A supplier of folding arms to a large maker of crop-spraying drones needs brushless motors in pairs, for propellers of opposite hand. The drone maker reopens prices every year. Propellers go on before the motors reach their arms, so fitters must tell the two motors apart by shape. In the field a whole motor is swapped, plug included. It works in pesticide and fertiliser mist and is hosed down daily.

The arm touches each motor on four 8 mm pads, with M4 screws on a 73 mm circle, spaced 60 and 120 degrees in turn; 20 mm beyond the pads is free. The 38 inch propeller has a 10 mm centring bore, 8 mm deep, and four M4 screws on a 27 mm circle. The speed controller has three phases and no sensor inputs. Its port holds three sprung 4 mm pins in line, 9 mm apart, in a recess 11 mm wide and 29.5 mm long with one gabled end, between M3 threads 36 mm apart.

The maker is a contract motor builder with machining, press, moulding, winding and coating shops. It also buys from foundries, forges, extruders, sintering houses, metal spinners, sheet-metal shops and magnet makers.

| Target, each motor unless stated | Value |
|---|---|
| Supply, speed constant | 51.8 V, 77 rpm/V |
| Torque held, in 35 °C air | 7.4 N m |
| Burst, 30 s from hover (4.4 N m) | 9 N m at 3,200 rpm, 3,600 W from the pack |
| Thrust | 183 N (18.7 kgf) |
| Diameter | 120 mm at most |
| Mounting pads to propeller seat | 50 mm at most |
| Mass of a pair | 1,800 g at most |
| Rotor balance | G2.5 |
| Coldest day | -20 °C |
| Volume | 100,000 pairs a year |
| Price of a pair | US$90 at most |

---

**9 N m without gears**

The burst sets the size. 9 N m at 3,200 rpm is 3.0 kW on the shaft, and the pack gives 3.6 kW. A small fast motor with a reducer would be lighter in copper, but it adds gears, bearings and oil to a machine that is hosed daily. I drive the propeller directly.

Next, rotor inside or outside. My stator needs 11 mm of radius for teeth and yoke; the gap, magnets and back iron need 3.5 mm. At the 120 mm limit an inner rotor gets a gap radius of 49 mm and an outer one 56.5 mm. Torque goes with the square, so the outer rotor gives a third more for the same length. I take a stator 100 mm across and 18 mm high. In the burst its face carries 9 / 0.05 = 180 N over 5,650 mm², or 0.032 N/mm². That is hard work for a small air-cooled motor, so cooling matters as much as magnetism.

I choose 36 teeth and 42 poles. With 30 poles each pole carries 1.4 times the flux, and yoke and back iron thicken to match, some 50 g more a motor. The price of 42 poles is 1,400 Hz at 4,000 rpm, so the core is 90 sheets of 0.2 mm. I estimate 0.079 mWb a pole. Through a tooth 2.6 mm wide that is 1.7 T; half of it through the yoke, 1.4 mm at its thinnest, is 1.6 T.

Each phase is two half windings in parallel, and the phases are in delta. One half has six coils of 14 turns, so 84 turns × 0.933 × 0.079 mWb × 21 pole pairs = 0.130 V s at the crest. The controller sees the crest's mean, 0.955 of that, which is 77 rpm/V. In star, with all coils in series, I would need four turns a tooth of 1.7 mm wire, and that is stiff to bend round a 2.6 mm tooth. As it is, one strand of 0.9 mm copper does it. The wire crosses from one pair of teeth to the next below the core, in lanes of a moulded PPS ring that keeps the phases apart.

**Getting 430 W out of the coils**

At 7.4 N m each half winding carries about 19 A through 0.12 ohm. Six of them make 260 W cold and about 430 W hot. With my estimate of 3.6 W/K, and iron loss added, the coils settle near 190 °C in 35 °C air. The enamel is therefore class 220.

Heat leaves through the yoke into the carrier, and air carries it off. The carrier could be die cast, but casting alloy conducts about half as well as 6063, and thin fins would need draft. Fins milled from bar would cost far more. I slice the carrier from a 6063-T6 extrusion, so its 25 fins come ready shaped. It is turned from both ends, then milled round its four bosses and tapped. The core is bonded on its 78 mm seat. 9 N m there is 0.05 MPa in the glue, and a tab in a notch takes over if the bond fails.

Air enters between the fins and coils, passes eight windows in the rotor cap and leaves between 32 radial vanes. Straight vanes pump equally in both directions, so one fan serves both motors. The fan is a moulded PA6-GF30 cover on four M2.5 screws, since vanes cut into the metal cap would be milled one by one.

**Hanging 183 N on one screw**

Two 8 mm wide bearings below the core would add at least 13 mm and break the 50 mm limit. I put both in the carrier's hub, which runs up through the core, one each side of a step. A side force at the propeller seat acts 19.5 mm beyond the nearer bearing, and the bearings are 22 mm apart, so that bearing takes 1.9 times the force. It is a 6001; the far one is a 629.

Thrust pulls the rotor away from the arm: propeller, rotor cap, shaft head, shaft screw, washer, 629, hub step, spokes, bosses. Screws and shoulders carry it from end to end, so no glue or press fit holds the aircraft up. Thrust adds at most 183 N / 14.2 mm² = 13 MPa to the M5 screw. The bosses sit at spoke ends; a quarter of the thrust, 46 N on a 20.5 mm lever, bends a spoke 2.3 mm wide and 19.4 mm deep to 7 MPa. A wave washer with 40 N preloads the 6001 and keeps the 629 down on the step.

The shaft is hardened stainless 420, turned and ground. It must pass through the 6001 to reach the 629, so its shoulder is flat only to 11.3 mm. The 629 asks for 11 mm, and that is all the margin there is.

**A rotor that stays tight in the cold**

The back iron is a turned ring of mild steel, 107 mm outside and 1.55 mm thick. It holds 42 magnets 1.5 mm thick, 0.4 mm from the core. The rotor cap is aluminium. Turned and milled from solid, it would start as 560 g of bar and end near 70 g, so it is forged with its arms and windows, then machined where it fits. A die casting would be cheaper still, but I don't want pores under the propeller's threads and the press fits. Drive torque bends each of the eight arms to about 20 MPa, which 6061-T6, with a yield of 240 MPa, carries easily.

The ring is shrunk 0.08 mm tight on the cap. Between 20 and -20 °C the aluminium shrinks 0.046 mm more than the steel over 104 mm, and 0.03 mm is left. The fit continues up a comb whose 42 slots place the magnets and take their torque. A moulded spacer covers the magnets' other ends. Balancing putty goes inside the cap's rim.

**From 36 coils to three pins**

The windings leave the core as six tails, each of two wires. Every lead feeds two tails. I bring three 3.3 mm leads into a flat moulded block between two bosses and splice each to two 2.2 mm branches. A branch carries 66 / √3 = 38 A and is crimped to its tail under a heat-shrink sleeve. Wiring the tails straight to the plug would save the block, but then a tug on the plug would reach the enamelled wire. In the potted block each splice has its own cell. The two motors have covers with different slot patterns, which tells them apart.

The plug body is PBT-GF30, which takes up little water and so keeps its 0.1 mm fit in the port. It has three gold-plated brass sockets, a ribbed silicone seal and a lip for wet fingers. Its gabled end stops it going in reversed.

**Closing it up**

The core is stacked, coated, wound and varnished, then glued to the carrier. The loom of block, leads and plug goes on, and the six joints are crimped. Both bearings are bonded into the hub. The rotor is built and balanced separately. Its magnets pull hard, so the shaft's 11.9 mm body enters the 6001 22 mm before home, 4 mm before the magnets reach the core, and guides the rotor in. Washer, screw and a push-in rubber cap finish it. In the field, four M4 screws and two M3 screws free the whole motor.

**Against the brief**

- 77 rpm/V at 51.8 V: calculated, to be tested, since the flux is an estimate.
- 7.4 N m held: to be tested. The 190 °C rests on an unproven cooling figure.
- 9 N m for 30 s: to be tested; I expect 165 °C.
- 3,600 W: missed late in the burst. The hot coils lose 6 × 24.2² × 0.12 × 1.57 = 660 W, which with 3,016 W on the shaft makes 3,680 W before iron loss. A longer core with fewer, thicker turns must cut that.
- 183 N thrust: met in the spokes, 7 MPa against a yield of 170 MPa. For the shaft screw, the stress of tightening must still be added to the 13 MPa; the 629's life is to be tested.
- Diameter: met, 107 mm of 120. Pads to propeller seat: met, 43.5 mm of 50.
- Mass: met, below 1,800 g. The pair is specified at 1,512 g; my sum of the pieces is nearer 1,577 g, to be weighed.
- G2.5: to be tested on every rotor; it allows 1.7 g mm.
- -20 °C: the ring's fit is shown only at nominal sizes. The tolerances of bore and spigot must together stay below 0.03 mm; the whole motor is to be tested.
- Arm, propeller and port: met, with M4 threads on 73 and 27 mm circles, a 10 mm pilot 6.6 mm long, and a plug nose 10.8 by 29.3 mm. Telling the two apart: met, by the covers; the middle slot runs across the leads on the left one, along them on the right.
- Mist and hosing: to be tested. The winding is open to the air and relies on enamel and varnish, and the carrier is bare aluminium, which fertiliser pits. It must be anodised; that isn't in the model yet. Closing the motor would stop the cooling air.
- 100,000 pairs a year: to be tested in a pilot run; the dies and moulds are chosen for it.
- Price: not costed; pieces and labour must be priced against US$90 before release. The extruded carrier, forged cap and moulded fan serve it.

The joint sleeves are rated 150 °C and should stay near 115 °C in the incoming air; the heat run must check them too.

design.py (build123d, millimetres) builds the pieces and their assembly, and ends with product, the parts list, where each made piece names the folder of its shop programs. Its other words: bodies: what moves as one, the first standing still; joins: how the copies of a body hold; joints: a tree, each at 0 in the pose drawn; flexible: thin and springy; cables: drawn only; order: each copy with the way it comes from, and how far; show: about six seconds of the product at work; stands: false if it is held, hung or bolted down; mounted: what a wall, door or bench holds; part_of: the larger machine; yearly: how many are made in a year; spec: the ratings, loads, sizes and flows of such a product; drives: what moves each axis; tools: tool points with their payload. Part 1 of 2:

FILE: design.py
from functools import cache
from math import atan2, ceil, cos, degrees, hypot, radians, sin, tan

from build123d import *


# A motor's own frame: z along the shaft toward the mounting side, z = 0 on the core's face, +y toward the junction block.
# 36 slots, 42 poles. Two half windings in parallel and in delta, 6 coils of 14 turns in series: 84 turns x 0.933 x 0.079 mWb
# a pole x 21 pole pairs give 0.13 V s at the crest, which is 77 rpm/V and 4,000 rpm unloaded at 51.8 V. The teeth begin to
# saturate under load: 7.4 N m takes 66 A in the leads; 9 N m at 3,200 rpm takes 84 A at 50 V, and 3,600 W from the battery.
# Heat: a half phase has 0.12 ohm cold, and the fan takes off 3.6 W/K. In 35 C air a loaded hover (4.4 N m, 38 A) leaves the coils
# at 85 C; 7.4 N m, held on, at 190 C, so the enamel is class 220. 9 N m is for bursts: 30 s from a hover bring them to 165 C.
# Thrust: propeller, rotor cap, shaft's head, shaft screw, retaining washer, thrust bearing, hub's step, spokes, bosses.
# Air: in between the carrier's fins and the coils, through the rotor cap's windows, out between the fan's vanes.

# Core
STATOR_D, STACK, TEETH = 100, 18, 36
SHEET = 0.2
SHEETS = round(STACK / SHEET)
TOOTH_PITCH = 360 / TEETH
TOOTH_W, YOKE_R, SHOE_R, SHOE_W, SHOE_TIP = 2.6, 40.5, 48.9, 6.6, 0.6
CORE_SEAT_D, CORE_GLUE = 78, 0.05  # bonded
KEY_AT, KEY_ANGLE, KEY_R = 39.5, 178.5, 1.1  # a tab in the bore registers the sheets and lies in the carrier's notch

# Winding
WIRE, WIRE_PITCH, WIRE_BEND = 0.9, 0.96, 1  # the copper's diameter; the pitch leaves room for its enamel
INSULATION = 0.2  # from steel to copper, on the teeth's corners too: 0.15 of coats and 0.03 of enamel
COIL_START, COIL_TURNS, LAYER_STEP = 41.1, (8, 6), 0.85  # turns of each layer; the second lies in the grooves of the first
LAYER_R = (TOOTH_W / 2 + INSULATION + WIRE / 2, TOOTH_W / 2 + INSULATION + WIRE / 2 + LAYER_STEP)
CROWN_RISE, CROSS_DROP = 0.15, 0.5
PAIR_PITCH, PAIRS = 6 * TOOTH_PITCH, 3
# Each phase's crossovers lie in a lane of their own on the crossover ring, and pass 0.3 clear under the other lanes
LANE_R, LANE_Z, BRIDGE_Z, RISER_Z = (39.7, 37.7, 35.7), -19.3, -20.6, -21.95
JUMP_Z = {-1: -20.95, 1: -21.6}  # from tooth to tooth, by the pair's sense
RAMP, RAMP_AT, RISER_SIDE = 2.3, 3.9, 1.2  # degrees: a ramp into a lane, a tail's run before its ramp, its step round its twin
RISER_R, TAIL_R, TAIL_Z = (48.3, 46), 43, 2.7
PHASES = {"U": (-5, 1, 0), "V": (15, -1, 2), "W": (-25, -1, 1)}  # slot of its tail, sense of its first coil, its lane
RING_R, RING_T, RING_GLUE, LANE_RIB = 40.2, 0.8, 0.05, (0.6, 0.88, 0.75)  # the rib's gap to its lane's radius, its width and height

# Carrier
RIM_D, RIM_IN_R, FACE_Z = 80, 36.5, 2
SPOKES, SPOKE_W = 6, 2.3
HUB_D, HUB_TOP_D, HUB_TOP = 32, 31, 12.5
HUB_NOSE_D, HUB_END, SPOKE_END = 31.6, -21, -17.4  # the spokes stop short of the winding's crossovers
BOSS_CIRCLE_R, BOSS_D, BOSS_TOP_D, BOSS_TOP, BOSS_ANGLES = 36.5, 8.4, 8, 7.5, (60, 120, 240, 300)  # M4 on a 73 mm circle: the arm's motor mount
FOOT_R, FOOT_Z, FOOT_BLEND = 6.3, 4.2, 0.76  # the step on the rim either side of a boss
GUSSET_R, GUSSET_Z, GUSSET_W = 28.7, 5.8, 5.6  # a spoke rises to its boss at 45 degrees
MOUNT_THREAD, MOUNT_DEPTH = 4, 7
FIN_PITCH, LONG_FIN_R, LONG_FIN_W, FIN_SWELL = 7.5, 28.5, 1.8, (1.9, 1.15)
SHORT_FIN_R, SHORT_FIN_W = 32.6, 1.4
ROOT_FILLET, HUB_FILLET = 1.2, 2
NOTCH_AT, NOTCH_R = 40.5, 2.6
INDEX_R, INDEX_D, INDEX_DEPTH, INDEX_LOBE_D = 36, 2, 3, 4
EAR_X, EAR_Y, EAR_LOBE_D, EAR_SEAT_W = 10.8, 34.8, 6, 6.6
SMALL_THREAD, SMALL_CLEAR, EAR_DEPTH = 2.5, 2.9, 5.5
CAP_SEAT_D, LEAD_IN = 27, 0.3
STEP_D, CAP_GROOVE_D, CAP_GROOVE_W = 23, 28, 1.5

# Bearings and shaft
TOP_BEARING, LOW_BEARING = (9, 26, 8), (12, 28, 8)  # 629 and 6001: bore, outside, width
INNER_RING_D = {TOP_BEARING: 14.4, LOW_BEARING: 17.1}
TOP_BEARING_Z, LOW_BEARING_Z = 1.5, -20.5
CAP_SEAT_Z = TOP_BEARING_Z + TOP_BEARING[2]
# Both bearings are bonded in the hub before the rotor comes, and the shaft slides into them (g6). Its body enters the main bearing
# 22 from home, 4 before the magnets reach the core, and keeps the rotor within 0.2 of centre in the 0.4 air gap.
TOP_SEAT_D, TOP_JOURNAL_D = TOP_BEARING[1] + 0.04, TOP_BEARING[0] - 0.01  # clamped by the shaft's screw
LOW_SEAT_D, LOW_JOURNAL_D = LOW_BEARING[1] + 0.03, LOW_BEARING[0] - 0.01  # preloaded by the wave washer on the shaft
WAVE_D, WAVE_BORE, WAVE_T, WAVES, WAVE_FREE, WAVE_FITTED = 16.8, 12.3, 0.25, 3, 2, 1.5
LOW_SEAT_Z, WELL_Z = LOW_BEARING_Z + LOW_BEARING[2], LOW_BEARING_Z - WAVE_FITTED
SHAFT_SEAT_D, SHAFT_PRESS, SHAFT_HEAD_D, SHAFT_HEAD, HEAD_ROOT = 14, 0.04, 18, 2, 0.4
SHAFT_BODY_D, SHAFT_END = 11.9, CAP_SEAT_Z - 0.3  # the body passes through the 6001, and its end is the 629's abutment
PILOT_D, LIGHTEN_D, LIGHTEN_DEPTH = 10, 6, 22
END_THREAD, END_DEPTH = 5, 10
WASHER_D, WASHER_BORE, WASHER_T = 13.5, 5.3, 1.5

# Hub cap
CAP_FACE, CAP_TOP, CAP_DOME_D, CAP_WALL = 12.3, 15.7, 18, 1.2
CAP_SQUEEZE = 0.4  # on the diameter, in seat and groove

# Rotor
CAN_D, CAN_SEAM, BAND_END, LIP_T, LIP_IN_R = 107, -20.3, -23.5, 1.2, 50.6
ARMS, LUG_W, LUG_END = 8, 8, -24.1  # each arm of the cap ends in a lug on the band's edge
POLES, AIR_GAP, MAGNET_T, MAGNET_W, MAGNET_GLUE = 42, 0.4, 1.5, 6.2, 0.05
MAGNET_R = STATOR_D / 2 + AIR_GAP
CAN_BORE = 2 * (MAGNET_R + MAGNET_T + MAGNET_GLUE)
FINGER_W, FINGER_T, FINGER_H, FINGER_PLAY, FINGER_TIP = 1.25, 1.2, 3, 0.1, (0.6, 1)  # the tip's width and length
# The ring is shrunk on the cap's spigot and on a comb that rises from it: 24 N m by friction alone, still 0.03 tight at -20 C.
# The comb's 42 slots place the magnets as they go in, and its teeth take their torque
SPIGOT_PRESS, SPIGOT_IN_R, COMB_TOP, COMB_SLOT = 0.08, 50.5, -13, 6.35
WEB_Z, WEB_CHAMFER, CONE_R, RELIEF_R = -24.3, 1.5, 47, 51.5
SKIRT_R, SKIRT_FOOT_R, SKIRT_IN_R, SKIRT_Z = 19, 20.5, 16.5, -19.2  # labyrinth round the carrier's hub
ARM_W, ARM_THICK_R, ARM_THIN_R, ARM_THIN_Z = 6.2, 34, 38, -26.5
WINDOW_R, WINDOW_FILLET, FORGE_DRAFT = (22, 48), 3.5, 5
PUTTY_T, PUTTY_Z, PUTTY_SWEEP = 1, (-22.5, -19.5), 25
PROP_SEAT_D, PROP_SEAT_Z, PROP_CIRCLE_R, PROP_HOLES, PROP_THREAD, PROP_DEPTH = 36, -36, 13.5, 4, 4, 8

# Fan cover
FAN_D, FAN_Z, FAN_T, VANES, VANE_T = 106.4, -29.4, 1.1, 32, 0.9
VANE_IN_R, VANE_GAP, VANE_STEP_R, FAN_SCREW_R, FAN_SCREWS, FAN_PLAY = 39, 0.15, 52.3, 27, 4, 0.2

# Junction block
BLOCK_TOP, BLOCK_WALL, BLOCK_FLOOR, BLOCK_HUB_R = 9, 1.1, 0.9, 15.8
BLOCK_FRONT, BLOCK_CORNER = (7.5, 35.5), (15, 23.5)
BLOCK_SIDE = degrees(atan2(BLOCK_CORNER[1], BLOCK_CORNER[0]))
EAR_R, EAR_T, SLOT_W = 3.1, 1.6, 1.3
LEAD_D, LEAD_PITCH, BRANCH_D, TAIL_D = 3.3, 4.4, 2.2, 2
FLOOR_Z, WIRE_Z, BRANCH_R = FACE_Z + BLOCK_FLOOR, 5.5, (23.6, 21.2, 18.8)  # where the branches pass a side wall
# Each lead is spliced to its two branches before it is laid in. Each splice has a cell of its own, walled up to the cover; the
# branches cross only where they are insulated, those to +x below those to -x
SPLICE, SPLICE_WALL, SPLICE_Y = (3.4, 4.2, 6), 0.4, 33.3  # as crimped: across, high, long; y of its lead's end
CELL_WALL, CELL_PAST, BRANCH_LEVEL, BRANCH_SPLAY, BRANCH_BEND = 0.9, 1, 1.15, 18, 8
TONGUE_T, TONGUE_H, TONGUE_L, COVER_PLAY = 0.9, 1.3, 5, 0.1  # three tongues locate the cover
BLOCK_SLOTS = {"left": (((0, 31), 0, 5.6), ((8, 21), BLOCK_SIDE, 6), ((-8, 21), -BLOCK_SIDE, 6)),
               "right": (((0, 19), 90, 3.2), ((9.6, 27), 30, 4), ((-9.6, 27), -30, 4))}  # centre, direction, length

# Joint sleeves
# A joint carries a whole phase, 38 A and 49 A in bursts. It lies in the incoming air, and stays near 115 C with the coils at 190 C.
SLEEVE_L, SLEEVE_WALL, SLEEVE_MOUTH = 22, 0.4, (5.2, 2.7)
FERRULE, FERRULE_AT, FERRULE_WALL = (4, 2.4, 7), 4, 0.5  # as crimped: across, high, long

# Plug: z along the sockets, z = 0 on the flange's face; the sockets take 4 mm bullet pins, the ears M3 screws
SOCKET_PITCH, SOCKET_D, SOCKET_BORE, SOCKET_DEPTH, SOCKET_SEAT, SOCKET_PLAY = 9, 5.5, 4, 9, 3, 0.15
# The controller's port lies 0.1 round the nose and centres it. Turned round, the gable's tip stands 1.4 over the port's square end,
# and no shift along the row leaves less than 0.7 in the way.
NOSE_END, NOSE_W, NOSE_H, NOSE_R, NOSE_CHAMFER = 13.9, 10.8, 8, 3.2, 0.5
GABLE_X, GABLE_L, GABLE_R, GABLE_TIP_R = 15.7, 3.7, 3, 1.5
PLUG_EAR_X, PLUG_EAR_R, PLUG_EAR_HOLE, FLANGE_TIP, FLANGE_SHOULDER, FLANGE_W, FLANGE_T = 18, 3, 3.4, 24.6, 12.5, 12.4, 2
# The port squeezes the ribs 0.35, or 26%, and 0.25 with the nose at one side; the groove is filled to 84%.
GROOVE_H, SEAL_H, SEAL_GROOVE, SEAL_RIB, SEAL_VALLEY, SEAL_RIBS = 4.2, 3.6, 0.9, 0.45, -0.3, 3
SEAL_STRETCH = 0.2  # moulded this much smaller all round, so that it is stretched 2% onto its groove
COLLAR_D, COLLAR_T, CUP_D, CUP_BORE, CUP_L, CUP_DEPTH = 6.1, 0.8, 4.4, 3.4, 3, 3.5
SHROUD_L, SHROUD_W, SHROUD_H, SHROUD_WALL = 26.4, 8.4, 5, 1.05
GRIP_LIP, GRIP_T, GRIP_L = 1, 1.1, 12  # on both sides of the shroud's end, for fingers to pull the plug by
CORING_Y, CORING_D, CORING_DEPTH = 2.1, 2, 8

LEAN = 14
FAN_END = FAN_Z - FAN_T
REST_Z = -FAN_END * cos(radians(LEAN)) + FAN_D / 2 * sin(radians(LEAN))
PILOT_END = round(FAN_END - (FAN_D / 2 - PILOT_D / 2 + LEAD_IN) * tan(radians(LEAN)), 1)
MOTOR_POSES = ((-55.3, 7.9, 114, -126), (55.3, -7.9, -151, -159.5))  # x, y, way of the lean, turn about the shaft
CORE_TURNS, ROTOR_TURNS = (0, 3), (34, 18.5)  # of each core, within the play of its tab, and of each rotor against its carrier
PLUG_POSES = (((-19.6, 7.5, 129.6), -101, 89, 184.5), ((1.6, 14.2, 118.2), -117.5, 81, -51.5))
SLEEVE_POSES = (  # slot of its tail, mouth, tip
    ((15, (36, 9.5, 7.5), (17.5, 0, 10)), (-5, (34, -4.5, 7), (16, -15, 9.5)), (-25, (30.5, -17, 7), (10, -21, 10.5)),
     (155, (-34, 12.5, 8), (-23, -5, 12)), (175, (-35, -1, 7), (-17.5, -12, 10)), (195, (-31.5, -13, 7), (-12.5, -23, 10.5))),
    ((15, (34, 12.5, 7.5), (13.5, 19.5, 10.5)), (-5, (34, 0.5, 7), (17, 12.5, 10)), (-25, (36, -11, 8), (28, 8, 14.5)),
     (155, (-34, 17.5, 7), (-12.5, 21.5, 10.7)), (175, (-37, 5, 7), (-16, 10, 9.5)), (195, (-35.5, -7, 7), (-17.5, 4.5, 9))))

BOTTOM = (Align.CENTER, Align.CENTER, Align.MIN)
TOP = (Align.CENTER, Align.CENTER, Align.MAX)


def polar(r, angle, z=0):
    return Vector(r * cos(radians(angle)), r * sin(radians(angle)), z)


def radius_of(point):
    return hypot(point.X, point.Y)


def ring_sector(r0, r1, sweep):
    """Part of a ring, centred on +x."""
    with BuildSketch() as sector:
        with BuildLine():
            outer, inner = CenterArc((0, 0), r1, -sweep / 2, sweep), CenterArc((0, 0), r0, -sweep / 2, sweep)
            Line(outer @ 0, inner @ 0)
            Line(outer @ 1, inner @ 1)
        make_face()
    return sector.sketch


def turned(profile):
    """The half section (r, z) of a round piece."""
    with BuildSketch(Plane.XZ) as half:
        Polygon(*profile, align=None)
    return half.sketch


# ---------------------------------------------------------------- stator

def slot_outline():
    """One slot, centred on +x, from the yoke out through its opening."""
    side = [(YOKE_R, TOOTH_W / 2), (SHOE_R, TOOTH_W / 2), (STATOR_D / 2 - SHOE_TIP - 0.1, SHOE_W / 2), (STATOR_D / 2 + 1, SHOE_W / 2)]
    side = [Vector(p).rotate(Axis.Z, -TOOTH_PITCH / 2) for p in side]
    return [(p.X, p.Y) for p in side] + [(p.X, -p.Y) for p in reversed(side)]


def core_bore():
    with BuildSketch() as bore:
        Circle(CORE_SEAT_D / 2 + CORE_GLUE)
        with Locations(polar(KEY_AT, KEY_ANGLE)):
            Circle(KEY_R, mode=Mode.SUBTRACT)
    return bore.sketch


def make_lamination():
    with BuildPart() as sheet:
        with BuildSketch():
            Circle(STATOR_D / 2)
            add(core_bore(), mode=Mode.SUBTRACT)
            with PolarLocations(0, TEETH, TOOTH_PITCH / 2):
                Polygon(*slot_outline(), align=None, mode=Mode.SUBTRACT)
        extrude(amount=SHEET)
    return sheet.part


def pair_corners(tooth, sense):
    """The wire on two neighbouring teeth as (corner, bend radius): on each out in the first layer and back in the second."""
    first, second = (2 * turns for turns in COIL_TURNS)
    steps = [(k, LAYER_R[0]) for k in range(first)] + [(first - 1 - k, LAYER_R[1]) for k in range(second)]
    legs = [Vector(COIL_START + k * WIRE_PITCH / 2, -hand * (-1) ** n * half).rotate(Axis.Z, angle)
            for angle, hand in ((tooth, sense), (tooth + TOOTH_PITCH, -sense)) for n, (k, half) in enumerate(steps)]
    corners = []
    for n, (a, b) in enumerate(zip(legs, legs[1:])):
        bend, step = (b - a).length / 2, n % len(steps)
        if step == len(steps) - 1:  # from one tooth to the next
            bend, z = WIRE_BEND, JUMP_Z[sense]
        elif n % 2:
            z = -STACK - bend - CROSS_DROP * ((step >= first - 1) + (step > first))
        else:
            z = bend + CROWN_RISE * (step >= first)
        corners += [(a + (0, 0, z), bend), (b + (0, 0, z), bend)]
    return corners


def winding_corners(phase):
    """One phase of a half winding, one unbroken wire: down its tail's slot, over three pairs of teeth, up the opposite slot."""
    slot, sense, lane = PHASES[phase]
    lane_r = LANE_R[lane]

    def tight(*points):
        return [(p, WIRE_BEND) for p in points]

    def knee(leg, way):
        """From a coil's end into the lane, and the angle at which it gets there; way: 1 if the lane runs on anticlockwise."""
        angle = slot + (degrees(atan2(leg.Y, leg.X)) - slot) % 360
        if lane:
            return tight(Vector(leg.X, leg.Y, BRIDGE_Z), polar(lane_r, angle, BRIDGE_Z)), angle + way * RAMP
        return tight(Vector(leg.X, leg.Y, LANE_Z)), angle - RAMP * (way < 0)

    def crossover(a, b):
        steps = ceil((b - a) / TOOTH_PITCH)
        return [(polar(lane_r, a + (b - a) * k / steps, LANE_Z), 20 if 0 < k < steps else WIRE_BEND) for k in range(steps + 1)]

    corners = tight(polar(TAIL_R + 0.6, slot, TAIL_Z + 0.6), polar(RISER_R[0], slot, 1), polar(RISER_R[0], slot, RISER_Z), polar(RISER_R[1], slot + RISER_SIDE, RISER_Z),
                    polar(lane_r, slot + RISER_SIDE, RISER_Z), polar(lane_r, slot + RAMP_AT, RISER_Z))
    leaves, end = slot + RAMP_AT + RAMP, slot + 180
    for k in range(PAIRS):
        pair = pair_corners(slot + 2.5 * TOOTH_PITCH + k * PAIR_PITCH, sense * (-1) ** k)
        (into, arrives), (out, next_leaves) = knee(pair[0][0], -1), knee(pair[-1][0], 1)
        corners += crossover(leaves, arrives) + into[::-1] + pair + out
        leaves = next_leaves
    return corners + crossover(leaves, end - RAMP_AT - RAMP) + tight(polar(lane_r, end - RAMP_AT, RISER_Z), polar(lane_r, end - RISER_SIDE / 3, RISER_Z),
                                                                     polar(RISER_R[1], end, RISER_Z), polar(RISER_R[1], end, 1), polar(TAIL_R - 0.6, end, TAIL_Z - 0.1))


def wire_path(corners):
    """Straights and bends through (corner, bend radius)."""
    edges, at = [], corners[0][0]
    for (a, _), (b, bend), (c, _) in zip(corners, corners[1:], corners[2:]):
        u, v = (b - a).normalized(), (c - b).normalized()
        reach = bend * tan(radians(u.get_angle(v)) / 2)
        if (b - u * reach - at).length > 1e-4:
            edges.append(Edge.make_line(at, b - u * reach))
            at = b - u * reach
        elif edges:  # two quarter bends in a row are one arch
            at, u = edges[-1] @ 0, edges.pop() % 0
        edges.append(Edge.make_tangent_arc(at, u, b + v * reach))
        at = b + v * reach
    return edges + [Edge.make_line(at, corners[-1][0])]


def make_winding(phase):
    path = wire_path(winding_corners(phase))
    with BuildPart() as winding:
        with BuildSketch(Plane(path[0] @ 0, z_dir=path[0] % 0)):
            Circle(WIRE / 2)
        sweep(path=Wire(path), clean=False)
    return winding.part


def make_winding_u():
    return make_winding("U")


def make_winding_v():
    return make_winding("V")


def make_winding_w():
    return make_winding("W")


def make_crossover_ring():
    """Under the yoke: a rib parts each phase's lane from the next, and the winding's varnish bonds the wires in."""
    gap, wide, high = LANE_RIB
    floor, pilot = -STACK - RING_T, CORE_SEAT_D / 2 - 0.05
    ribs = [p for r in LANE_R for p in ((r - gap, floor), (r - gap - 0.03, floor - high), (r - gap - wide + 0.03, floor - high), (r - gap - wide, floor))]
    with BuildPart() as ring:
        revolve(turned([(RING_R, -STACK), (RING_R, floor), *ribs, (ribs[-1][0], SPOKE_END - RING_GLUE), (pilot - LEAD_IN, SPOKE_END - RING_GLUE), (pilot, SPOKE_END - RING_GLUE - LEAD_IN), (pilot, -STACK)]), Axis.Z)
        with Locations(polar(KEY_AT, KEY_ANGLE, -STACK)):
            Cylinder(KEY_R + 0.2, 1, align=BOTTOM, mode=Mode.SUBTRACT)
    return ring.part


@cache
def carrier_bays():
    """The six air passages of the carrier's extruded section; the one under the junction block has no fins."""
    with BuildSketch() as bays:
        Circle(RIM_IN_R)
        Circle(HUB_D / 2, mode=Mode.SUBTRACT)
        with PolarLocations(RIM_D / 4, SPOKES):
            Rectangle(RIM_D / 2, SPOKE_W, mode=Mode.SUBTRACT)
        with Locations(*[polar(BOSS_CIRCLE_R, a) for a in BOSS_ANGLES]):
            Circle(BOSS_D / 2, mode=Mode.SUBTRACT)
        for side in (-1, 1):
            with Locations((side * EAR_X, EAR_Y)):
                Circle(EAR_LOBE_D / 2, mode=Mode.SUBTRACT)
                with Locations((side * EAR_LOBE_D / 2, 0)):
                    Rectangle(EAR_LOBE_D, EAR_LOBE_D, mode=Mode.SUBTRACT)  # web from the ear's lobe to the boss
        for middle in (30, 150, 210, 270, 330):
            with Locations(*[Rot(0, 0, middle + k * FIN_PITCH) for k in (-2, 0, 2)]):
                with Locations((LONG_FIN_R + FIN_SWELL[0], 0)):
                    Ellipse(*FIN_SWELL, mode=Mode.SUBTRACT)
                    Rectangle(RIM_D / 4, LONG_FIN_W, align=(Align.MIN, Align.CENTER), mode=Mode.SUBTRACT)
            with Locations(*[Rot(0, 0, middle + k * FIN_PITCH) * Pos(SHORT_FIN_R + RIM_D / 8, 0) for k in (-1, 1)]):
                SlotOverall(RIM_D / 4, SHORT_FIN_W, mode=Mode.SUBTRACT)
        bosses = [polar(BOSS_CIRCLE_R, a) for a in BOSS_ANGLES]
        fillet(bays.vertices().filter_by(lambda v: abs(radius_of(v) - HUB_D / 2) < 0.01), HUB_FILLET)
        fillet(bays.vertices().filter_by(lambda v: abs(radius_of(v) - RIM_IN_R) < 0.01 or abs(min((Vector(v) - b).length for b in bosses) - BOSS_D / 2) < 0.01), ROOT_FILLET)
        with Locations((0, -INDEX_R)):
            Circle(INDEX_LOBE_D / 2, mode=Mode.SUBTRACT)
    return bays.sketch


def boss():
    """One mounting boss on +x, with its blended foot and the gusset on its spoke."""
    r, top_r = BOSS_TOP_D / 2, GUSSET_R + GUSSET_Z - FACE_Z
    with BuildPart() as post:
        with BuildSketch(Plane.XZ.shift_origin((BOSS_CIRCLE_R, 0, 0))) as half:
            Polygon((0, FACE_Z - 1), (FOOT_R + 1, FACE_Z - 1), (FOOT_R + 1, FACE_Z), (FOOT_R, FACE_Z), (FOOT_R, FOOT_Z), (r, FOOT_Z), (r, BOSS_TOP), (0, BOSS_TOP), align=None)
            fillet(half.vertices().filter_by(lambda v: min(hypot(v.X - FOOT_R, v.Y - FACE_Z), hypot(v.X - r, v.Y - FOOT_Z)) < 0.01), FOOT_BLEND)
        revolve(axis=Axis((BOSS_CIRCLE_R, 0, 0), (0, 0, 1)))
        with BuildSketch(Plane.XZ):
            Polygon((GUSSET_R, FACE_Z), (top_r, GUSSET_Z), (GUSSET_R, GUSSET_Z), align=None)
        extrude(amount=GUSSET_W / 2, both=True, mode=Mode.SUBTRACT)
        with BuildSketch(Plane.XZ):
            Polygon((GUSSET_R, FACE_Z), (BOSS_CIRCLE_R, FACE_Z), (BOSS_CIRCLE_R, GUSSET_Z), (top_r, GUSSET_Z), align=None)
        extrude(amount=GUSSET_W / 2, both=True)
    return post.part


def make_carrier():
    c, post = LEAD_IN, boss()
    with BuildPart() as posts:
        with Locations(*[Rot(0, 0, a) for a in BOSS_ANGLES]):
            add(post)
        Cylinder(RIM_D / 2, 2 * HUB_TOP, mode=Mode.INTERSECT)
        with BuildSketch(Plane.XY.offset(FACE_Z)):
            with Locations(*[(x, EAR_Y - 5) for x in (-EAR_X, EAR_X)]):
                SlotCenterToCenter(10, EAR_SEAT_W, rotation=90)  # seats of the junction block's ears
        extrude(amount=BOSS_TOP, mode=Mode.SUBTRACT)
    with BuildPart() as carrier:
        body = turned([(STEP_D / 2, LOW_SEAT_Z), (LOW_SEAT_D / 2, LOW_SEAT_Z), (LOW_SEAT_D / 2, HUB_END + c), (LOW_SEAT_D / 2 + c, HUB_END),
                       (HUB_NOSE_D / 2 - c, HUB_END), (HUB_NOSE_D / 2, HUB_END + c), (HUB_NOSE_D / 2, SPOKE_END), (CORE_SEAT_D / 2 - 0.5, SPOKE_END),
                       (CORE_SEAT_D / 2, SPOKE_END + 0.5), (CORE_SEAT_D / 2, 0), (RIM_D / 2, 0), (RIM_D / 2, FACE_Z), (HUB_TOP_D / 2, FACE_Z),
                       (HUB_TOP_D / 2, HUB_TOP - c), (HUB_TOP_D / 2 - c, HUB_TOP), (CAP_SEAT_D / 2 + c, HUB_TOP), (CAP_SEAT_D / 2, HUB_TOP - c),
                       (CAP_SEAT_D / 2, CAP_SEAT_Z + CAP_GROOVE_W), (CAP_GROOVE_D / 2, CAP_SEAT_Z + CAP_GROOVE_W), (CAP_GROOVE_D / 2, CAP_SEAT_Z),
                       (TOP_SEAT_D / 2 + c, CAP_SEAT_Z), (TOP_SEAT_D / 2, CAP_SEAT_Z - c), (TOP_SEAT_D / 2, TOP_BEARING_Z), (STEP_D / 2, TOP_BEARING_Z)])
        revolve(body, Axis.Z)
        add(posts.part)
        extrude(carrier_bays(), amount=-HUB_END, both=True, mode=Mode.SUBTRACT)
        with Locations((-NOTCH_AT, 0)):
            Cylinder(NOTCH_R, -2 * HUB_END, mode=Mode.SUBTRACT)  # takes the core's tab, and clocks the carrier in its fixtures
        with Locations(*[polar(BOSS_CIRCLE_R, a, BOSS_TOP) for a in BOSS_ANGLES]):
            CounterSinkHole(MOUNT_THREAD / 2, MOUNT_THREAD / 2 + 0.2, MOUNT_DEPTH, 90)
        with Locations((-EAR_X, EAR_Y, FACE_Z), (EAR_X, EAR_Y, FACE_Z)):
            Cylinder(SMALL_THREAD / 2, EAR_DEPTH, align=TOP, mode=Mode.SUBTRACT)
        with Locations((0, -INDEX_R, FACE_Z)):
            Cylinder(INDEX_D / 2, INDEX_DEPTH, align=TOP, mode=Mode.SUBTRACT)
    return carrier.part


def make_bearing_ring(size, inner):
    bore, outside, width = size
    split = INNER_RING_D[size] / 2
    race = [(split, width / 2 - 1.4), (split - 0.6, width / 2 - 1), (split - 0.6, width / 2 + 1), (split, width / 2 + 1.4)]
    with BuildPart() as ring:
        if inner:
            revolve(turned([(bore / 2, 0), (split, 0), *race, (split, width), (bore / 2, width)]), Axis.Z)
        else:  # the outer ring as one with its recessed seals and its row of balls
            land = outside / 2 - 2.4
            revolve(turned([(split + 0.03, 0.3), (land, 0.3), (land, 0), (outside / 2, 0), (outside / 2, width), (land, width), (land, width - 0.3),
                            (split + 0.03, width - 0.3), *[(r + 0.03, z) for r, z in reversed(race)]]), Axis.Z)
    return ring.part


def make_wave_washer():
    """At its free height; the rotor cap and the main bearing's inner ring press it 0.5 flatter, with 40 N."""
    r, swing, steps = (WAVE_D + WAVE_BORE) / 4, (WAVE_FREE - WAVE_T) / 2, 12
    with BuildPart() as wave:
        for angle in (k * 360 / WAVES / steps for k in range(steps + 1)):
            with BuildSketch(Plane(polar(r, angle, swing * cos(radians(WAVES * angle))), polar(1, angle), polar(1, angle + 90))):
                Rectangle((WAVE_D - WAVE_BORE) / 2, WAVE_T)
        loft()
    with BuildPart() as washer:
        with PolarLocations(0, WAVES):
            add(wave.part)
    return washer.part


def make_hub_cap():
    r, dome, w = (CAP_SEAT_D + CAP_SQUEEZE) / 2, CAP_DOME_D / 2, CAP_WALL
    bead = (CAP_GROOVE_D + CAP_SQUEEZE) / 2  # snaps into the hub's groove
    with BuildPart() as cap:
        with BuildSketch(Plane.XZ) as half:
            Polygon((0, CAP_TOP - w), (dome - w - 0.1, CAP_TOP - w), (dome - w, CAP_FACE - w), (r - w - 0.1, CAP_FACE - w), (r - w, CAP_SEAT_Z), (r - 0.4, CAP_SEAT_Z),
                    (bead, CAP_SEAT_Z + 0.9), (bead, CAP_SEAT_Z + 1.2), (r, CAP_SEAT_Z + CAP_GROOVE_W), (r, CAP_FACE), (dome, CAP_FACE), (dome - 0.1, CAP_TOP), (0, CAP_TOP), align=None)
            fillet(half.vertices().filter_by(lambda v: dome - 0.2 < v.X < dome + 0.1), 0.6)
        revolve(axis=Axis.Z)
    return cap.part


# ---------------------------------------------------------------- rotor

def make_rotor_ring():
    r0, r1, c = CAN_BORE / 2, CAN_D / 2, LEAD_IN
    with BuildPart() as ring:
        revolve(turned([(r0 + c, CAN_SEAM), (r1 - 0.2, CAN_SEAM), (r1, CAN_SEAM + 0.2), (r1, -0.2), (r1 - 0.2, 0), (r0 + c, 0), (r0, -c), (r0, CAN_SEAM + c)]), Axis.Z)
    return ring.part


def make_magnet():
    with BuildPart() as magnet:
        with BuildSketch():
            add(ring_sector(MAGNET_R, MAGNET_R + MAGNET_T, 360 / POLES))
            Rectangle(CAN_D, MAGNET_W, mode=Mode.INTERSECT)
        extrude(amount=-STACK)
    return magnet.part


def make_magnet_spacer():
    """The can's rim: it covers the magnets' ends, and its pointed fingers set them upright in the cap's comb."""
    r, (tip_w, tip_l) = CAN_D / 2 - 0.1, FINGER_TIP
    with BuildPart() as finger:
        for z, thick, wide in ((0, FINGER_T, FINGER_W), (tip_l - FINGER_H, FINGER_T - 0.1, FINGER_W - 0.05), (-FINGER_H, FINGER_T - 0.4, tip_w)):
            with BuildSketch(Plane.XY.offset(z)):
                Rectangle(thick, wide)
        loft(ruled=True)
    with BuildPart() as spacer:
        revolve(turned([(LIP_IN_R, 0), (r, 0), (r - 0.05, LIP_T - 0.3), (r - 0.35, LIP_T), (LIP_IN_R + 0.35, LIP_T), (LIP_IN_R + 0.05, LIP_T - 0.3)]), Axis.Z)
        with PolarLocations(CAN_BORE / 2 - FINGER_PLAY - FINGER_T / 2, POLES, 180 / POLES):
            add(finger.part)
    return spacer.part


def cap_underside():
    """The rotor cap's propeller side as (r, z), from the arms' thick part out to the lugs."""
    return [(ARM_THICK_R, FAN_Z), (ARM_THIN_R, ARM_THIN_Z), (CONE_R, ARM_THIN_Z), (CAN_D / 2 - LEAD_IN, LUG_END)]


@cache
def cap_window():
    """One air window of the rotor cap, centred on +x, forged through with draft to either side of the web's face."""
    with BuildSketch(Plane.XY.offset(WEB_Z)) as outline:
        add(ring_sector(*WINDOW_R, 360 / ARMS))
        with PolarLocations(CAN_D / 4, 2, -180 / ARMS, 720 / ARMS):
            Rectangle(CAN_D / 2, ARM_W, mode=Mode.SUBTRACT)
        fillet(outline.vertices(), WINDOW_FILLET)
    with BuildPart() as window:
        for z in (FAN_Z - 2, WEB_Z, WEB_Z + 2):
            with BuildSketch(Plane.XY.offset(z)):
                add(outline.sketch_local)
                if z != WEB_Z:
                    offset(amount=abs(z - WEB_Z) * tan(radians(FORGE_DRAFT)))
        loft(ruled=True)
    return window.part


def relief_sweep():
    """Degrees of the band between the centres of a relief's round ends."""
    return 360 / ARMS - degrees((LUG_W + CAN_D - 2 * RELIEF_R) / (CAN_D / 2))


def make_rotor_cap():
    c, bore, head, spigot = LEAD_IN, SHAFT_SEAT_D / 2, SHAFT_HEAD_D / 2 + 0.1, (CAN_BORE + SPIGOT_PRESS) / 2
    head_z, window, w = PROP_SEAT_Z + SHAFT_HEAD + 0.2, cap_window(), COMB_SLOT / 2
    with BuildPart() as slot:  # one magnet's, with a lead-in
        with BuildSketch(Plane.YZ.offset(MAGNET_R)):
            Polygon((-w, -STACK), (w, -STACK), (w, COMB_TOP - c), (w + 2 * c, COMB_TOP + c), (-w - 2 * c, COMB_TOP + c), (-w, COMB_TOP - c), align=None)
        extrude(amount=2 * MAGNET_T, both=True)
    with BuildPart() as cap:
        revolve(turned([(bore, WELL_Z), (bore, head_z + 0.5), (bore + 0.5, head_z), (head, head_z), (head, PROP_SEAT_Z + c), (head + c, PROP_SEAT_Z),
                        (PROP_SEAT_D / 2 - 0.5, PROP_SEAT_Z), (PROP_SEAT_D / 2, PROP_SEAT_Z + 0.5), (PROP_SEAT_D / 2, FAN_Z), *cap_underside(),
                        (CAN_D / 2, LUG_END + c), (CAN_D / 2, CAN_SEAM), (spigot, CAN_SEAM), (spigot, COMB_TOP - 1), (spigot - c, COMB_TOP), (SPIGOT_IN_R, COMB_TOP),
                        (SPIGOT_IN_R, WEB_Z + WEB_CHAMFER), (SPIGOT_IN_R - WEB_CHAMFER, WEB_Z), (SKIRT_FOOT_R, WEB_Z), (SKIRT_R, SKIRT_Z), (SKIRT_IN_R, SKIRT_Z), (SKIRT_IN_R, WELL_Z)]), Axis.Z)
        with PolarLocations(0, ARMS, 180 / ARMS):
            add(window, mode=Mode.SUBTRACT)
        with PolarLocations(0, POLES):
            add(slot.part, mode=Mode.SUBTRACT)
        with BuildSketch(Plane.XY.offset(BAND_END)):
            with BuildLine() as between_lugs:
                CenterArc((0, 0), CAN_D / 2, 180 / ARMS - relief_sweep() / 2, relief_sweep())
            with PolarLocations(0, ARMS):
                SlotArc(between_lugs.wire(), CAN_D - 2 * RELIEF_R)
        extrude(amount=FAN_Z - BAND_END, mode=Mode.SUBTRACT)
        with Locations((0, 0, PROP_SEAT_Z)), PolarLocations(PROP_CIRCLE_R, PROP_HOLES, 45):
            Cylinder(PROP_THREAD / 2, PROP_DEPTH, align=BOTTOM, mode=Mode.SUBTRACT)
        with PolarLocations(FAN_SCREW_R, FAN_SCREWS):
            Hole(SMALL_THREAD / 2)
    return cap.part


def make_balancing_putty():
    """The finished rotor is spun and balanced to G2.5, 1.7 g mm, with putty inside the cap's rim, where spinning presses it on.
    Each rotor gets its own place and length; this much corrects 6.5 g mm."""
    with BuildPart() as putty:
        with BuildSketch(Plane.XY.offset(PUTTY_Z[0])):
            add(ring_sector(SPIGOT_IN_R - PUTTY_T, SPIGOT_IN_R, PUTTY_SWEEP))
        extrude(amount=PUTTY_Z[1] - PUTTY_Z[0])
    return putty.part


def shaft_profile():
    """The shaft's outside as (r, z), from the propeller's pilot to the screw end."""
    c, head_z = LEAD_IN, PROP_SEAT_Z + 0.2
    pilot, head, seat, low, body, top = PILOT_D / 2, SHAFT_HEAD_D / 2, (SHAFT_SEAT_D + SHAFT_PRESS) / 2, LOW_JOURNAL_D / 2, SHAFT_BODY_D / 2, TOP_JOURNAL_D / 2
    return [(pilot - c, PILOT_END), (pilot, PILOT_END + c), (pilot, head_z), (head, head_z), (head, head_z + SHAFT_HEAD),
            (seat + HEAD_ROOT, head_z + SHAFT_HEAD), (seat, head_z + SHAFT_HEAD + HEAD_ROOT), (seat, WELL_Z - 0.8),
            (seat - c, WELL_Z), (low, WELL_Z), (low, LOW_SEAT_Z + 0.5), (body, LOW_SEAT_Z + 1.5),
            (body, TOP_BEARING_Z - 0.8), (body - c, TOP_BEARING_Z), (top, TOP_BEARING_Z), (top, SHAFT_END - 0.5), (top - c, SHAFT_END)]


def make_shaft():
    with BuildPart() as shaft:
        revolve(turned([(0, PILOT_END), *shaft_profile(), (0, SHAFT_END)]), Axis.Z)
        with Locations((0, 0, SHAFT_END)):
            Cylinder(END_THREAD / 2, END_DEPTH, align=TOP, mode=Mode.SUBTRACT)
        with Locations((0, 0, PILOT_END)):
            Cylinder(LIGHTEN_D / 2, LIGHTEN_DEPTH, align=BOTTOM, mode=Mode.SUBTRACT)
    return shaft.part


def make_retaining_washer():
    with BuildPart() as washer:
        Cylinder(WASHER_D / 2, WASHER_T, align=BOTTOM)
        Hole(WASHER_BORE / 2)
    return washer.part


def make_fan_cover():
    r, bore, lean = FAN_D / 2, (PROP_SEAT_D + FAN_PLAY) / 2, tan(radians(1))
    high = BAND_END - FAN_Z
    with BuildPart() as vane:
        with BuildSketch(Plane.YZ.offset(VANE_IN_R - 1)):
            Polygon((-VANE_T / 2 - lean * high, FAN_Z), (VANE_T / 2 + lean * high, FAN_Z), (VANE_T / 2, BAND_END), (-VANE_T / 2, BAND_END), align=None)
        extrude(amount=r - VANE_IN_R + 1)
        with BuildSketch(Plane.XZ):  # its edge follows the rotor cap
            step_z = ARM_THIN_Z + (LUG_END - ARM_THIN_Z) * (VANE_STEP_R - CONE_R) / (CAN_D / 2 - LEAD_IN - CONE_R)
            edge = [(r - 0.2, BAND_END), (VANE_STEP_R, BAND_END), (VANE_STEP_R - 0.05, step_z), (CONE_R, ARM_THIN_Z), (VANE_IN_R + 2, ARM_THIN_Z)]
            Polygon((VANE_IN_R, FAN_Z), (r - 0.05, FAN_Z), *[(x, z - VANE_GAP) for x, z in edge], align=None)
        extrude(amount=VANE_T, both=True, mode=Mode.INTERSECT)
    with BuildPart() as fan:
        revolve(turned([(bore, FAN_END), (r, FAN_END), (r, FAN_Z), (bore + LEAD_IN, FAN_Z), (bore, FAN_Z - LEAD_IN)]), Axis.Z)
        with PolarLocations(FAN_SCREW_R, FAN_SCREWS):
            Hole(SMALL_CLEAR / 2)
        with PolarLocations(0, VANES, 180 / VANES):
            add(vane.part)
    return fan.part


def make_button_screw(d, length, head_d, head_h, key):
    with BuildPart() as screw:  # ISO 7380
        with BuildSketch(Plane.XZ):
            with BuildLine():
                Polyline((0.6 * key, head_h), (0, head_h), (0, -length), (0.38 * d, -length), (d / 2, 0.12 * d - length), (d / 2, 0), (head_d / 2, 0), (head_d / 2, 0.15 * head_h))
                RadiusArc((head_d / 2, 0.15 * head_h), (0.6 * key, head_h), -0.55 * head_d)
            make_face()
        revolve(axis=Axis.Z)
        with BuildSketch(Plane.XY.offset(head_h)):
            RegularPolygon(key / 2, 6, major_radius=False)
        extrude(amount=-0.6 * head_h, mode=Mode.SUBTRACT)
    return screw.part


# ---------------------------------------------------------------- junction block

@cache
def block_outline(inset=0):
    (fx, fy), (cx, cy) = BLOCK_FRONT, BLOCK_CORNER
    with BuildSketch() as outline:
        Polygon((0, 0), (cx, cy), (fx, fy), (-fx, fy), (-cx, cy), align=None)
        if inset:
            offset(amount=-inset, kind=Kind.INTERSECTION)
        Circle(BLOCK_HUB_R + inset, mode=Mode.SUBTRACT)
    return outline.sketch


def branch_way(lead, side):
    """A branch inside the block as (point, direction), from its splice to the wall; lead: -1, 0 or 1 along x; side: 1 toward +x."""
    x, z, first, last = side * lead * LEAD_PITCH, WIRE_Z - side * BRANCH_LEVEL, BRANCH_SPLAY - 90, BLOCK_SIDE - 90
    start = Vector(x, SPLICE_Y - SPLICE[2], z)
    way = [(start, first), (start + polar(BRANCH_BEND, first + 90) - polar(BRANCH_BEND, last + 90), last), (polar(BRANCH_R[1 - side * lead], BLOCK_SIDE, WIRE_Z), last)]
    return [(Vector(side * p.X, p.Y, p.Z), polar(1, 90 + side * (angle - 90))) for p, angle in way]


def wire_openings():
    """The openings in the block's walls: (plane on the wall with its z pointing out, width, height)."""
    leads = [(Plane((k * LEAD_PITCH, BLOCK_FRONT[1], WIRE_Z), (1, 0, 0), (0, 1, 0)), LEAD_D + 0.1, LEAD_D + 0.1) for k in (-1, 0, 1)]
    return leads + [(Plane(polar(BRANCH_R[1], angle, WIRE_Z), polar(1, angle), polar(1, angle + turn)), BRANCH_R[0] - BRANCH_R[2] + BRANCH_D + 0.2, BRANCH_D + 0.2)
                    for angle, turn in ((BLOCK_SIDE, -90), (180 - BLOCK_SIDE, 90))]


def cut_openings():
    for wall, wide, high in wire_openings():
        with BuildSketch(wall) as opening:
            SlotOverall(wide, high) if wide > high else Circle(high / 2)
        yield extrude(opening.sketch, amount=BLOCK_WALL + 0.1, both=True, mode=Mode.PRIVATE)


@cache
def make_junction_base():
    (fx, fy), (cx, cy), openings = BLOCK_FRONT, BLOCK_CORNER, list(cut_openings())
    with BuildPart() as inside:
        with BuildSketch(Plane.XY.offset(FLOOR_Z)):  # walls between the splices
            with Locations((0, SPLICE_Y - SPLICE[2] - CELL_PAST)), GridLocations(LEAD_PITCH, 0, 2, 1):
                Rectangle(CELL_WALL, 10, align=(Align.CENTER, Align.MIN))
        extrude(amount=BLOCK_TOP - BLOCK_WALL - COVER_PLAY - FLOOR_Z, taper=0.6)
        with BuildSketch(Plane.XY.offset(FLOOR_Z)):
            with Locations((-(fx + cx) / 2, (fy + cy) / 2), ((fx + cx) / 2, (fy + cy) / 2), (0, BLOCK_HUB_R)):
                Circle(TONGUE_L / 2 + 0.5)
            add(block_outline(BLOCK_WALL + TONGUE_T), mode=Mode.SUBTRACT)
        extrude(amount=WIRE_Z + TONGUE_H - FLOOR_Z, taper=0.6)
        extrude(block_outline(BLOCK_WALL), amount=BLOCK_TOP, mode=Mode.INTERSECT)
    with BuildPart() as base:
        with BuildSketch(Plane.XY.offset(FACE_Z)):
            add(block_outline())
        extrude(amount=WIRE_Z - FACE_Z)
        with BuildSketch(Plane.XY.offset(FACE_Z)):
            with Locations((-EAR_X, EAR_Y), (EAR_X, EAR_Y)):
                Circle(EAR_R)
                Rectangle(2 * EAR_R, 9, align=(Align.CENTER, Align.MAX))
                Circle(SMALL_CLEAR / 2, mode=Mode.SUBTRACT)
        extrude(amount=EAR_T)
        with BuildSketch(Plane.XY.offset(FLOOR_Z)):
            add(block_outline(BLOCK_WALL))
        extrude(amount=BLOCK_TOP, mode=Mode.SUBTRACT)
        add(openings, mode=Mode.SUBTRACT)
        add(inside.part)
    return base.part


def make_junction_cover(side):
    openings = list(cut_openings())
    with BuildPart() as cover:
        with BuildSketch(Plane.XY.offset(WIRE_Z)):
            add(block_outline())
        extrude(amount=BLOCK_TOP - WIRE_Z, taper=1)
        with BuildSketch(Plane.XY.offset(WIRE_Z)):
            add(block_outline(BLOCK_WALL - COVER_PLAY))
        extrude(amount=BLOCK_TOP - BLOCK_WALL - WIRE_Z, taper=1, mode=Mode.SUBTRACT)
        add(openings, mode=Mode.SUBTRACT)
        with BuildSketch(Plane.XY.offset(BLOCK_TOP)):  # slots through which the block is potted
            for centre, angle, length in BLOCK_SLOTS[side]:
                with Locations(centre):
                    RectangleRounded(length, SLOT_W, 0.3, rotation=angle)
        extrude(amount=-BLOCK_WALL, mode=Mode.SUBTRACT)
    return cover.part


def make_left_junction_cover():
    return make_junction_cover("left")


def make_right_junction_cover():
    return make_junction_cover("right")


def make_lead_splice():
    """A lead and its two branches overlap in it for its whole length, and fill its 7.4 mm2."""
    wide, high, length = SPLICE
    with BuildPart() as splice:
        with BuildSketch(Plane.XZ):
            SlotOverall(high, wide, rotation=90)
            SlotOverall(high - 2 * SPLICE_WALL, wide - 2 * SPLICE_WALL, rotation=90, mode=Mode.SUBTRACT)
        extrude(amount=length)
    return splice.part


def make_junction_potting():
    """Seals the splices and grips the wires."""
    wide, high, length = SPLICE
    base = make_junction_base()
    with BuildPart() as potting:
        with BuildSketch(Plane.XY.offset(FLOOR_Z)):
            add(block_outline(BLOCK_WALL))
        extrude(amount=BLOCK_TOP - BLOCK_WALL - FLOOR_Z)
        with BuildSketch(Plane.XZ.offset(-SPLICE_Y)):
            with Locations((0, WIRE_Z)), GridLocations(LEAD_PITCH, 0, 3, 1):
                SlotOverall(high, wide, rotation=90)
        extrude(amount=length, mode=Mode.SUBTRACT)
        with Locations(*[Plane((k * LEAD_PITCH, SPLICE_Y, WIRE_Z), z_dir=(0, 1, 0)) for k in (-1, 0, 1)]):
            Cylinder(LEAD_D / 2, BLOCK_FRONT[1] - SPLICE_Y, align=BOTTOM, mode=Mode.SUBTRACT)
        with BuildSketch(Plane.XY.offset(WIRE_Z)):  # it also runs in between the branches
            for side in (-1, 1):
                outer, inner = ([p + side * k * BRANCH_D * 0.6 * Vector(-way.Y, way.X) for p, way in branch_way(side * k, side)] for k in (1, -1))
                mouth = [(side * k * (LEAD_PITCH + wide / 2 - 0.2), SPLICE_Y - length + 0.2) for k in (-1, 1)]
                Polygon(*[*mouth, *[(p.X, p.Y) for p in outer[1:] + inner[:0:-1]]][::-side], align=None)
        extrude(amount=BRANCH_LEVEL + BRANCH_D / 2, both=True, mode=Mode.SUBTRACT)
        add(base, mode=Mode.SUBTRACT)
    return potting.part


def make_joint_sleeve():
    """Heat-shrink tube as it lies shrunk on a joint: wide over the two wires, tight on the ferrule, pinched flat at its end."""
    (wide, thick, length), (mouth_w, mouth_h), w = FERRULE, SLEEVE_MOUTH, 2 * SLEEVE_WALL
    end = FERRULE_AT + length
    with BuildPart() as sleeve:
        for rows, mode in (([(0, mouth_w + w, mouth_h + w), (FERRULE_AT, mouth_w + w - 0.3, mouth_h + w), (end, wide + w, thick + w), (13, 3.8, 3.2), (16, 3.5, 2.9), (19, 4, 1.5), (SLEEVE_L, 4.2, 1)], Mode.ADD),
                           ([(0, mouth_w, mouth_h), (FERRULE_AT - 0.5, mouth_w - 0.4, mouth_h), (FERRULE_AT, wide, thick), (end, wide, thick), (13, 3, 2.4), (16, 2.7, 2.1), (18.5, 3, 0.8)], Mode.SUBTRACT)):
            for x, across, high in rows:
                with BuildSketch(Plane.YZ.offset(x)):
                    SlotOverall(across, high)
            loft(ruled=True, mode=mode)
    return sleeve.part


def make_ferrule():
    wide, thick, length = FERRULE
    with BuildPart() as ferrule:
        with BuildSketch(Plane.YZ.offset(FERRULE_AT)):
            SlotOverall(wide, thick)
            SlotOverall(wide - 2 * FERRULE_WALL, thick - 2 * FERRULE_WALL, mode=Mode.SUBTRACT)
        extrude(amount=length)
    return ferrule.part


# ---------------------------------------------------------------- plug

def nose_outline(grow, z):
    """The nose's section, grown all round; the gabled end keys the plug."""
    end, y, slope = NOSE_END + grow, NOSE_W / 2 + grow, GABLE_L / (NOSE_W / 2)
    peak = GABLE_X + grow * hypot(1, slope)
    with BuildSketch(Plane.XY.offset(z)) as nose:
        Polygon((-end, -y), (peak - slope * y, -y), (peak, 0), (peak - slope * y, y), (-end, y), align=None)
        for x, r in ((-end, NOSE_R), (peak - slope * y, GABLE_R), (peak, GABLE_TIP_R)):
            fillet(nose.vertices().filter_by(lambda v: abs(v.X - x) < 0.01), r + grow)
    return nose.sketch


def plug_corings():
    """Blind holes from behind, which even out the nose's walls."""
    with BuildPart() as corings:
        with Locations((0, 0, -FLANGE_T)), GridLocations(SOCKET_PITCH, 2 * CORING_Y, 2, 2):
            Cone(CORING_D / 2, CORING_D / 2 - 0.1, CORING_DEPTH, align=BOTTOM)
    return corings.solids()

def make_plug_body():
    with BuildPart() as body:
        with BuildSketch() as flange:
            y = FLANGE_W / 2
            Polygon((-FLANGE_TIP, 0), (-FLANGE_SHOULDER, -y), (FLANGE_SHOULDER, -y), (FLANGE_TIP, 0), (FLANGE_SHOULDER, y), (-FLANGE_SHOULDER, y), align=None)
            fillet(flange.vertices().filter_by(lambda v: abs(v.Y) > 1), 6)
            fillet(flange.vertices().filter_by(lambda v: abs(v.Y) < 0.1), PLUG_EAR_R)
            with GridLocations(2 * PLUG_EAR_X, 0, 2, 1):
                Circle(PLUG_EAR_HOLE / 2, mode=Mode.SUBTRACT)
        extrude(amount=-FLANGE_T)
        extrude(nose_outline(-SEAL_GROOVE, 0), amount=GROOVE_H)
        loft([nose_outline(0, GROOVE_H), nose_outline(-0.05, NOSE_H - NOSE_CHAMFER), nose_outline(-NOSE_CHAMFER, NOSE_H)], ruled=True)
        with BuildSketch(Plane.XY.offset(-FLANGE_T)):  # shroud round the solder cups
            SlotOverall(SHROUD_L, SHROUD_W)
        extrude(amount=-SHROUD_H)
        with BuildSketch(Plane.XY.offset(-FLANGE_T - SHROUD_H)):
            RectangleRounded(GRIP_L, SHROUD_W + 2 * GRIP_LIP, GRIP_LIP / 2)
        extrude(amount=GRIP_T)
        with BuildSketch(Plane.XY.offset(-FLANGE_T)):
            SlotOverall(SHROUD_L - 2 * SHROUD_WALL, SHROUD_W - 2 * SHROUD_WALL)
        extrude(amount=-SHROUD_H, taper=-1, mode=Mode.SUBTRACT)
        with Locations((0, 0, -FLANGE_T)), GridLocations(SOCKET_PITCH, 0, 3, 1):
            Hole(SOCKET_D / 2)
            Cone(SOCKET_D / 2 + 0.12, SOCKET_D / 2 + 0.05, FLANGE_T + NOSE_H - SOCKET_SEAT, align=BOTTOM, mode=Mode.SUBTRACT)  # drafted lead behind the seat
        add(plug_corings(), mode=Mode.SUBTRACT)
    return body.part


def socket_profile():
    """The socket's outside as (r, z), from its solder cup to its mouth."""
    r, back = (SOCKET_D - SOCKET_PLAY) / 2, -FLANGE_T - COLLAR_T
    return [(CUP_D / 2, back - CUP_L), (CUP_D / 2, back), (COLLAR_D / 2, back), (COLLAR_D / 2, -FLANGE_T), (r, -FLANGE_T), (r, NOSE_H - 0.4), (r - 0.15, NOSE_H)]


def make_socket():
    end = -FLANGE_T - COLLAR_T - CUP_L
    with BuildPart() as socket:
        revolve(turned([(0, end + CUP_DEPTH), (CUP_BORE / 2, end + CUP_DEPTH), (CUP_BORE / 2, end), *socket_profile(), (SOCKET_BORE / 2 + LEAD_IN, NOSE_H),
                        (SOCKET_BORE / 2, NOSE_H - LEAD_IN), (SOCKET_BORE / 2, NOSE_H - SOCKET_DEPTH), (0, NOSE_H - SOCKET_DEPTH)]), Axis.Z)
    return socket.part


def make_plug_seal():
    steps = 2 * SEAL_RIBS
    with BuildPart() as seal:
        loft([nose_outline((SEAL_RIB if k % 2 else SEAL_VALLEY) - SEAL_STRETCH, SEAL_H * k / steps) for k in range(steps + 1)], ruled=True)
        extrude(nose_outline(-SEAL_GROOVE - SEAL_STRETCH, 0), amount=SEAL_H, mode=Mode.SUBTRACT)
    return seal.part


def make_plug_potting():
    """Fills the shroud: it locks the sockets' collars, seals the solder cups and grips the leads."""
    with BuildPart() as potting:
        with BuildSketch(Plane.XY.offset(-FLANGE_T)):
            SlotOverall(SHROUD_L - 2 * SHROUD_WALL, SHROUD_W - 2 * SHROUD_WALL)
        extrude(amount=-SHROUD_H, taper=-1)
        with Locations((0, 0, -FLANGE_T)), GridLocations(SOCKET_PITCH, 0, 3, 1):
            for d, depth in ((COLLAR_D, COLLAR_T), (CUP_D, COLLAR_T + CUP_L), (LEAD_D, SHROUD_H)):
                Cylinder(d / 2, depth, align=TOP, mode=Mode.SUBTRACT)
    return potting.part


# ---------------------------------------------------------------- places

def aimed(at, way, lean, turn):
    return Pos(at) * Rot(0, 0, way) * Rot(0, lean, 0) * Rot(0, 0, turn)


def sleeve_place(mouth, tip):
    along = (Vector(tip) - Vector(mouth)).normalized()
    return Plane(mouth, along, along.cross(Vector(0, 0, 1).cross(along))).location


MOTORS = [aimed((x, y, REST_Z), way, LEAN, turn) for x, y, way, turn in MOTOR_POSES]
CORES = [motor * Rot(0, 0, turn) for motor, turn in zip(MOTORS, CORE_TURNS)]
ROTORS = [motor * Rot(0, 0, turn) for motor, turn in zip(MOTORS, ROTOR_TURNS)]
PLUGS = [aimed(*pose) for pose in PLUG_POSES]
SLEEVES = [motor * sleeve_place(mouth, tip) for motor, poses in zip(MOTORS, SLEEVE_POSES) for _, mouth, tip in poses]


def in_both(piece, *places, frames=MOTORS):
    """Copies of a piece at these places of each motor, the left motor's first."""
    return [frame * place * piece for frame in frames for place in places or [Pos()]]


def around(count, start=0):
    return [Rot(0, 0, start + 360 * k / count) for k in range(count)]


if __name__ == "__main__":
    magnet, small_screw = make_magnet(), make_button_screw(SMALL_THREAD, 6, 4.7, 1.4, 1.5)
    plug_body, plug_seal, plug_potting, socket = make_plug_body(), make_plug_seal(), make_plug_potting(), make_socket()
    sleeve, ferrule = make_joint_sleeve(), make_ferrule()
    assembly = Compound(children=[
        *in_both(make_carrier()),  # Carrier
        *in_both(make_lamination(), *[Pos(0, 0, -SHEET * (k + 1)) for k in range(SHEETS)], frames=CORES),  # Lamination
        *in_both(make_crossover_ring(), frames=CORES),  # Crossover ring
        *in_both(make_winding_u(), *around(2), frames=CORES),  # Winding U
        *in_both(make_winding_v(), *around(2), frames=CORES),  # Winding V
        *in_both(make_winding_w(), *around(2), frames=CORES),  # Winding W
        *in_both(make_bearing_ring(TOP_BEARING, False), Pos(0, 0, TOP_BEARING_Z)),  # Thrust bearing outer ring
        *in_both(make_bearing_ring(TOP_BEARING, True), Pos(0, 0, TOP_BEARING_Z)),  # Thrust bearing inner ring
        *in_both(make_bearing_ring(LOW_BEARING, False), Pos(0, 0, LOW_BEARING_Z)),  # Main bearing outer ring
        *in_both(make_bearing_ring(LOW_BEARING, True), Pos(0, 0, LOW_BEARING_Z)),  # Main bearing inner ring
        *in_both(make_wave_washer(), Pos(0, 0, WELL_Z + WAVE_FITTED / 2), frames=ROTORS),  # Wave washer
        *in_both(make_hub_cap()),  # Hub cap
        *in_both(make_rotor_cap(), frames=ROTORS),  # Rotor cap
        *in_both(make_shaft(), frames=ROTORS),  # Shaft
        *in_both(make_rotor_ring(), frames=ROTORS),  # Rotor ring
        *in_both(magnet, *around(POLES // 2), frames=ROTORS),  # North magnet
        *in_both(magnet, *around(POLES // 2, 360 / POLES), frames=ROTORS),  # South magnet
        *in_both(make_magnet_spacer(), frames=ROTORS),  # Magnet spacer
        *in_both(make_fan_cover(), frames=ROTORS),  # Fan cover
        *in_both(small_screw, *[turn * Pos(FAN_SCREW_R, 0, FAN_END) * Rot(180, 0, 0) for turn in around(FAN_SCREWS)], frames=ROTORS),  # Fan screw
        *in_both(make_balancing_putty(), frames=ROTORS),  # Balancing putty
        *in_both(make_retaining_washer(), Pos(0, 0, CAP_SEAT_Z), frames=ROTORS),  # Retaining washer
        *in_both(make_button_screw(END_THREAD, 10, 9.5, 2.75, 3), Pos(0, 0, CAP_SEAT_Z + WASHER_T), frames=ROTORS),  # Shaft screw
        *in_both(make_junction_base()),  # Junction base
        MOTORS[0] * make_left_junction_cover(),  # Left junction cover-1
        MOTORS[1] * make_right_junction_cover(),  # Right junction cover-1
        *in_both(make_lead_splice(), *[Pos(k * LEAD_PITCH, SPLICE_Y, WIRE_Z) for k in (-1, 0, 1)]),  # Lead splice
        *in_both(make_junction_potting()),  # Junction potting
        *in_both(small_screw, *[Pos(x, EAR_Y, FACE_Z + EAR_T) for x in (-EAR_X, EAR_X)]),  # Junction screw
        *[place * sleeve for place in SLEEVES],  # Joint sleeve
        *[place * ferrule for place in SLEEVES],  # Joint ferrule
        *[plug * plug_body for plug in PLUGS],  # Plug body
        *[plug * Pos(0, 0, (GROOVE_H - SEAL_H) / 2) * plug_seal for plug in PLUGS],  # Plug seal
        *[plug * plug_potting for plug in PLUGS],  # Plug potting
        *[plug * Pos(k * SOCKET_PITCH, 0, 0) * socket for plug in PLUGS for k in (-1, 0, 1)],  # Socket
    ])

# Circuit. The one supply rail is the speed controller's three-phase output, 51.8 V (60.9 V at most), 66 A and 84 A in bursts.
# The controller sits in the drone's arm, finds the rotor from its back EMF, and cuts the phases to stop it, on a stall and on
# overcurrent. There is no brake or sensor. Each socket is soldered to a thin-wall 12 AWG lead, and each lead is spliced to two
# thin-wall 14 AWG branches, one to either side, all of class 200. A branch carries a phase's current, 38 A and 49 A in bursts, and is
# crimped to a tail: the start of one half winding and the end of its twin, which run on in one glass-braid sleeve. The tail is
# drawn as a cable that ends on the two wires, and cables end at the mouths of their crimps
DELTA = {-1: (-25, 175), 0: (15, 155), 1: (-5, 195)}  # the slots of the two tails that each lead feeds, from -x to +x
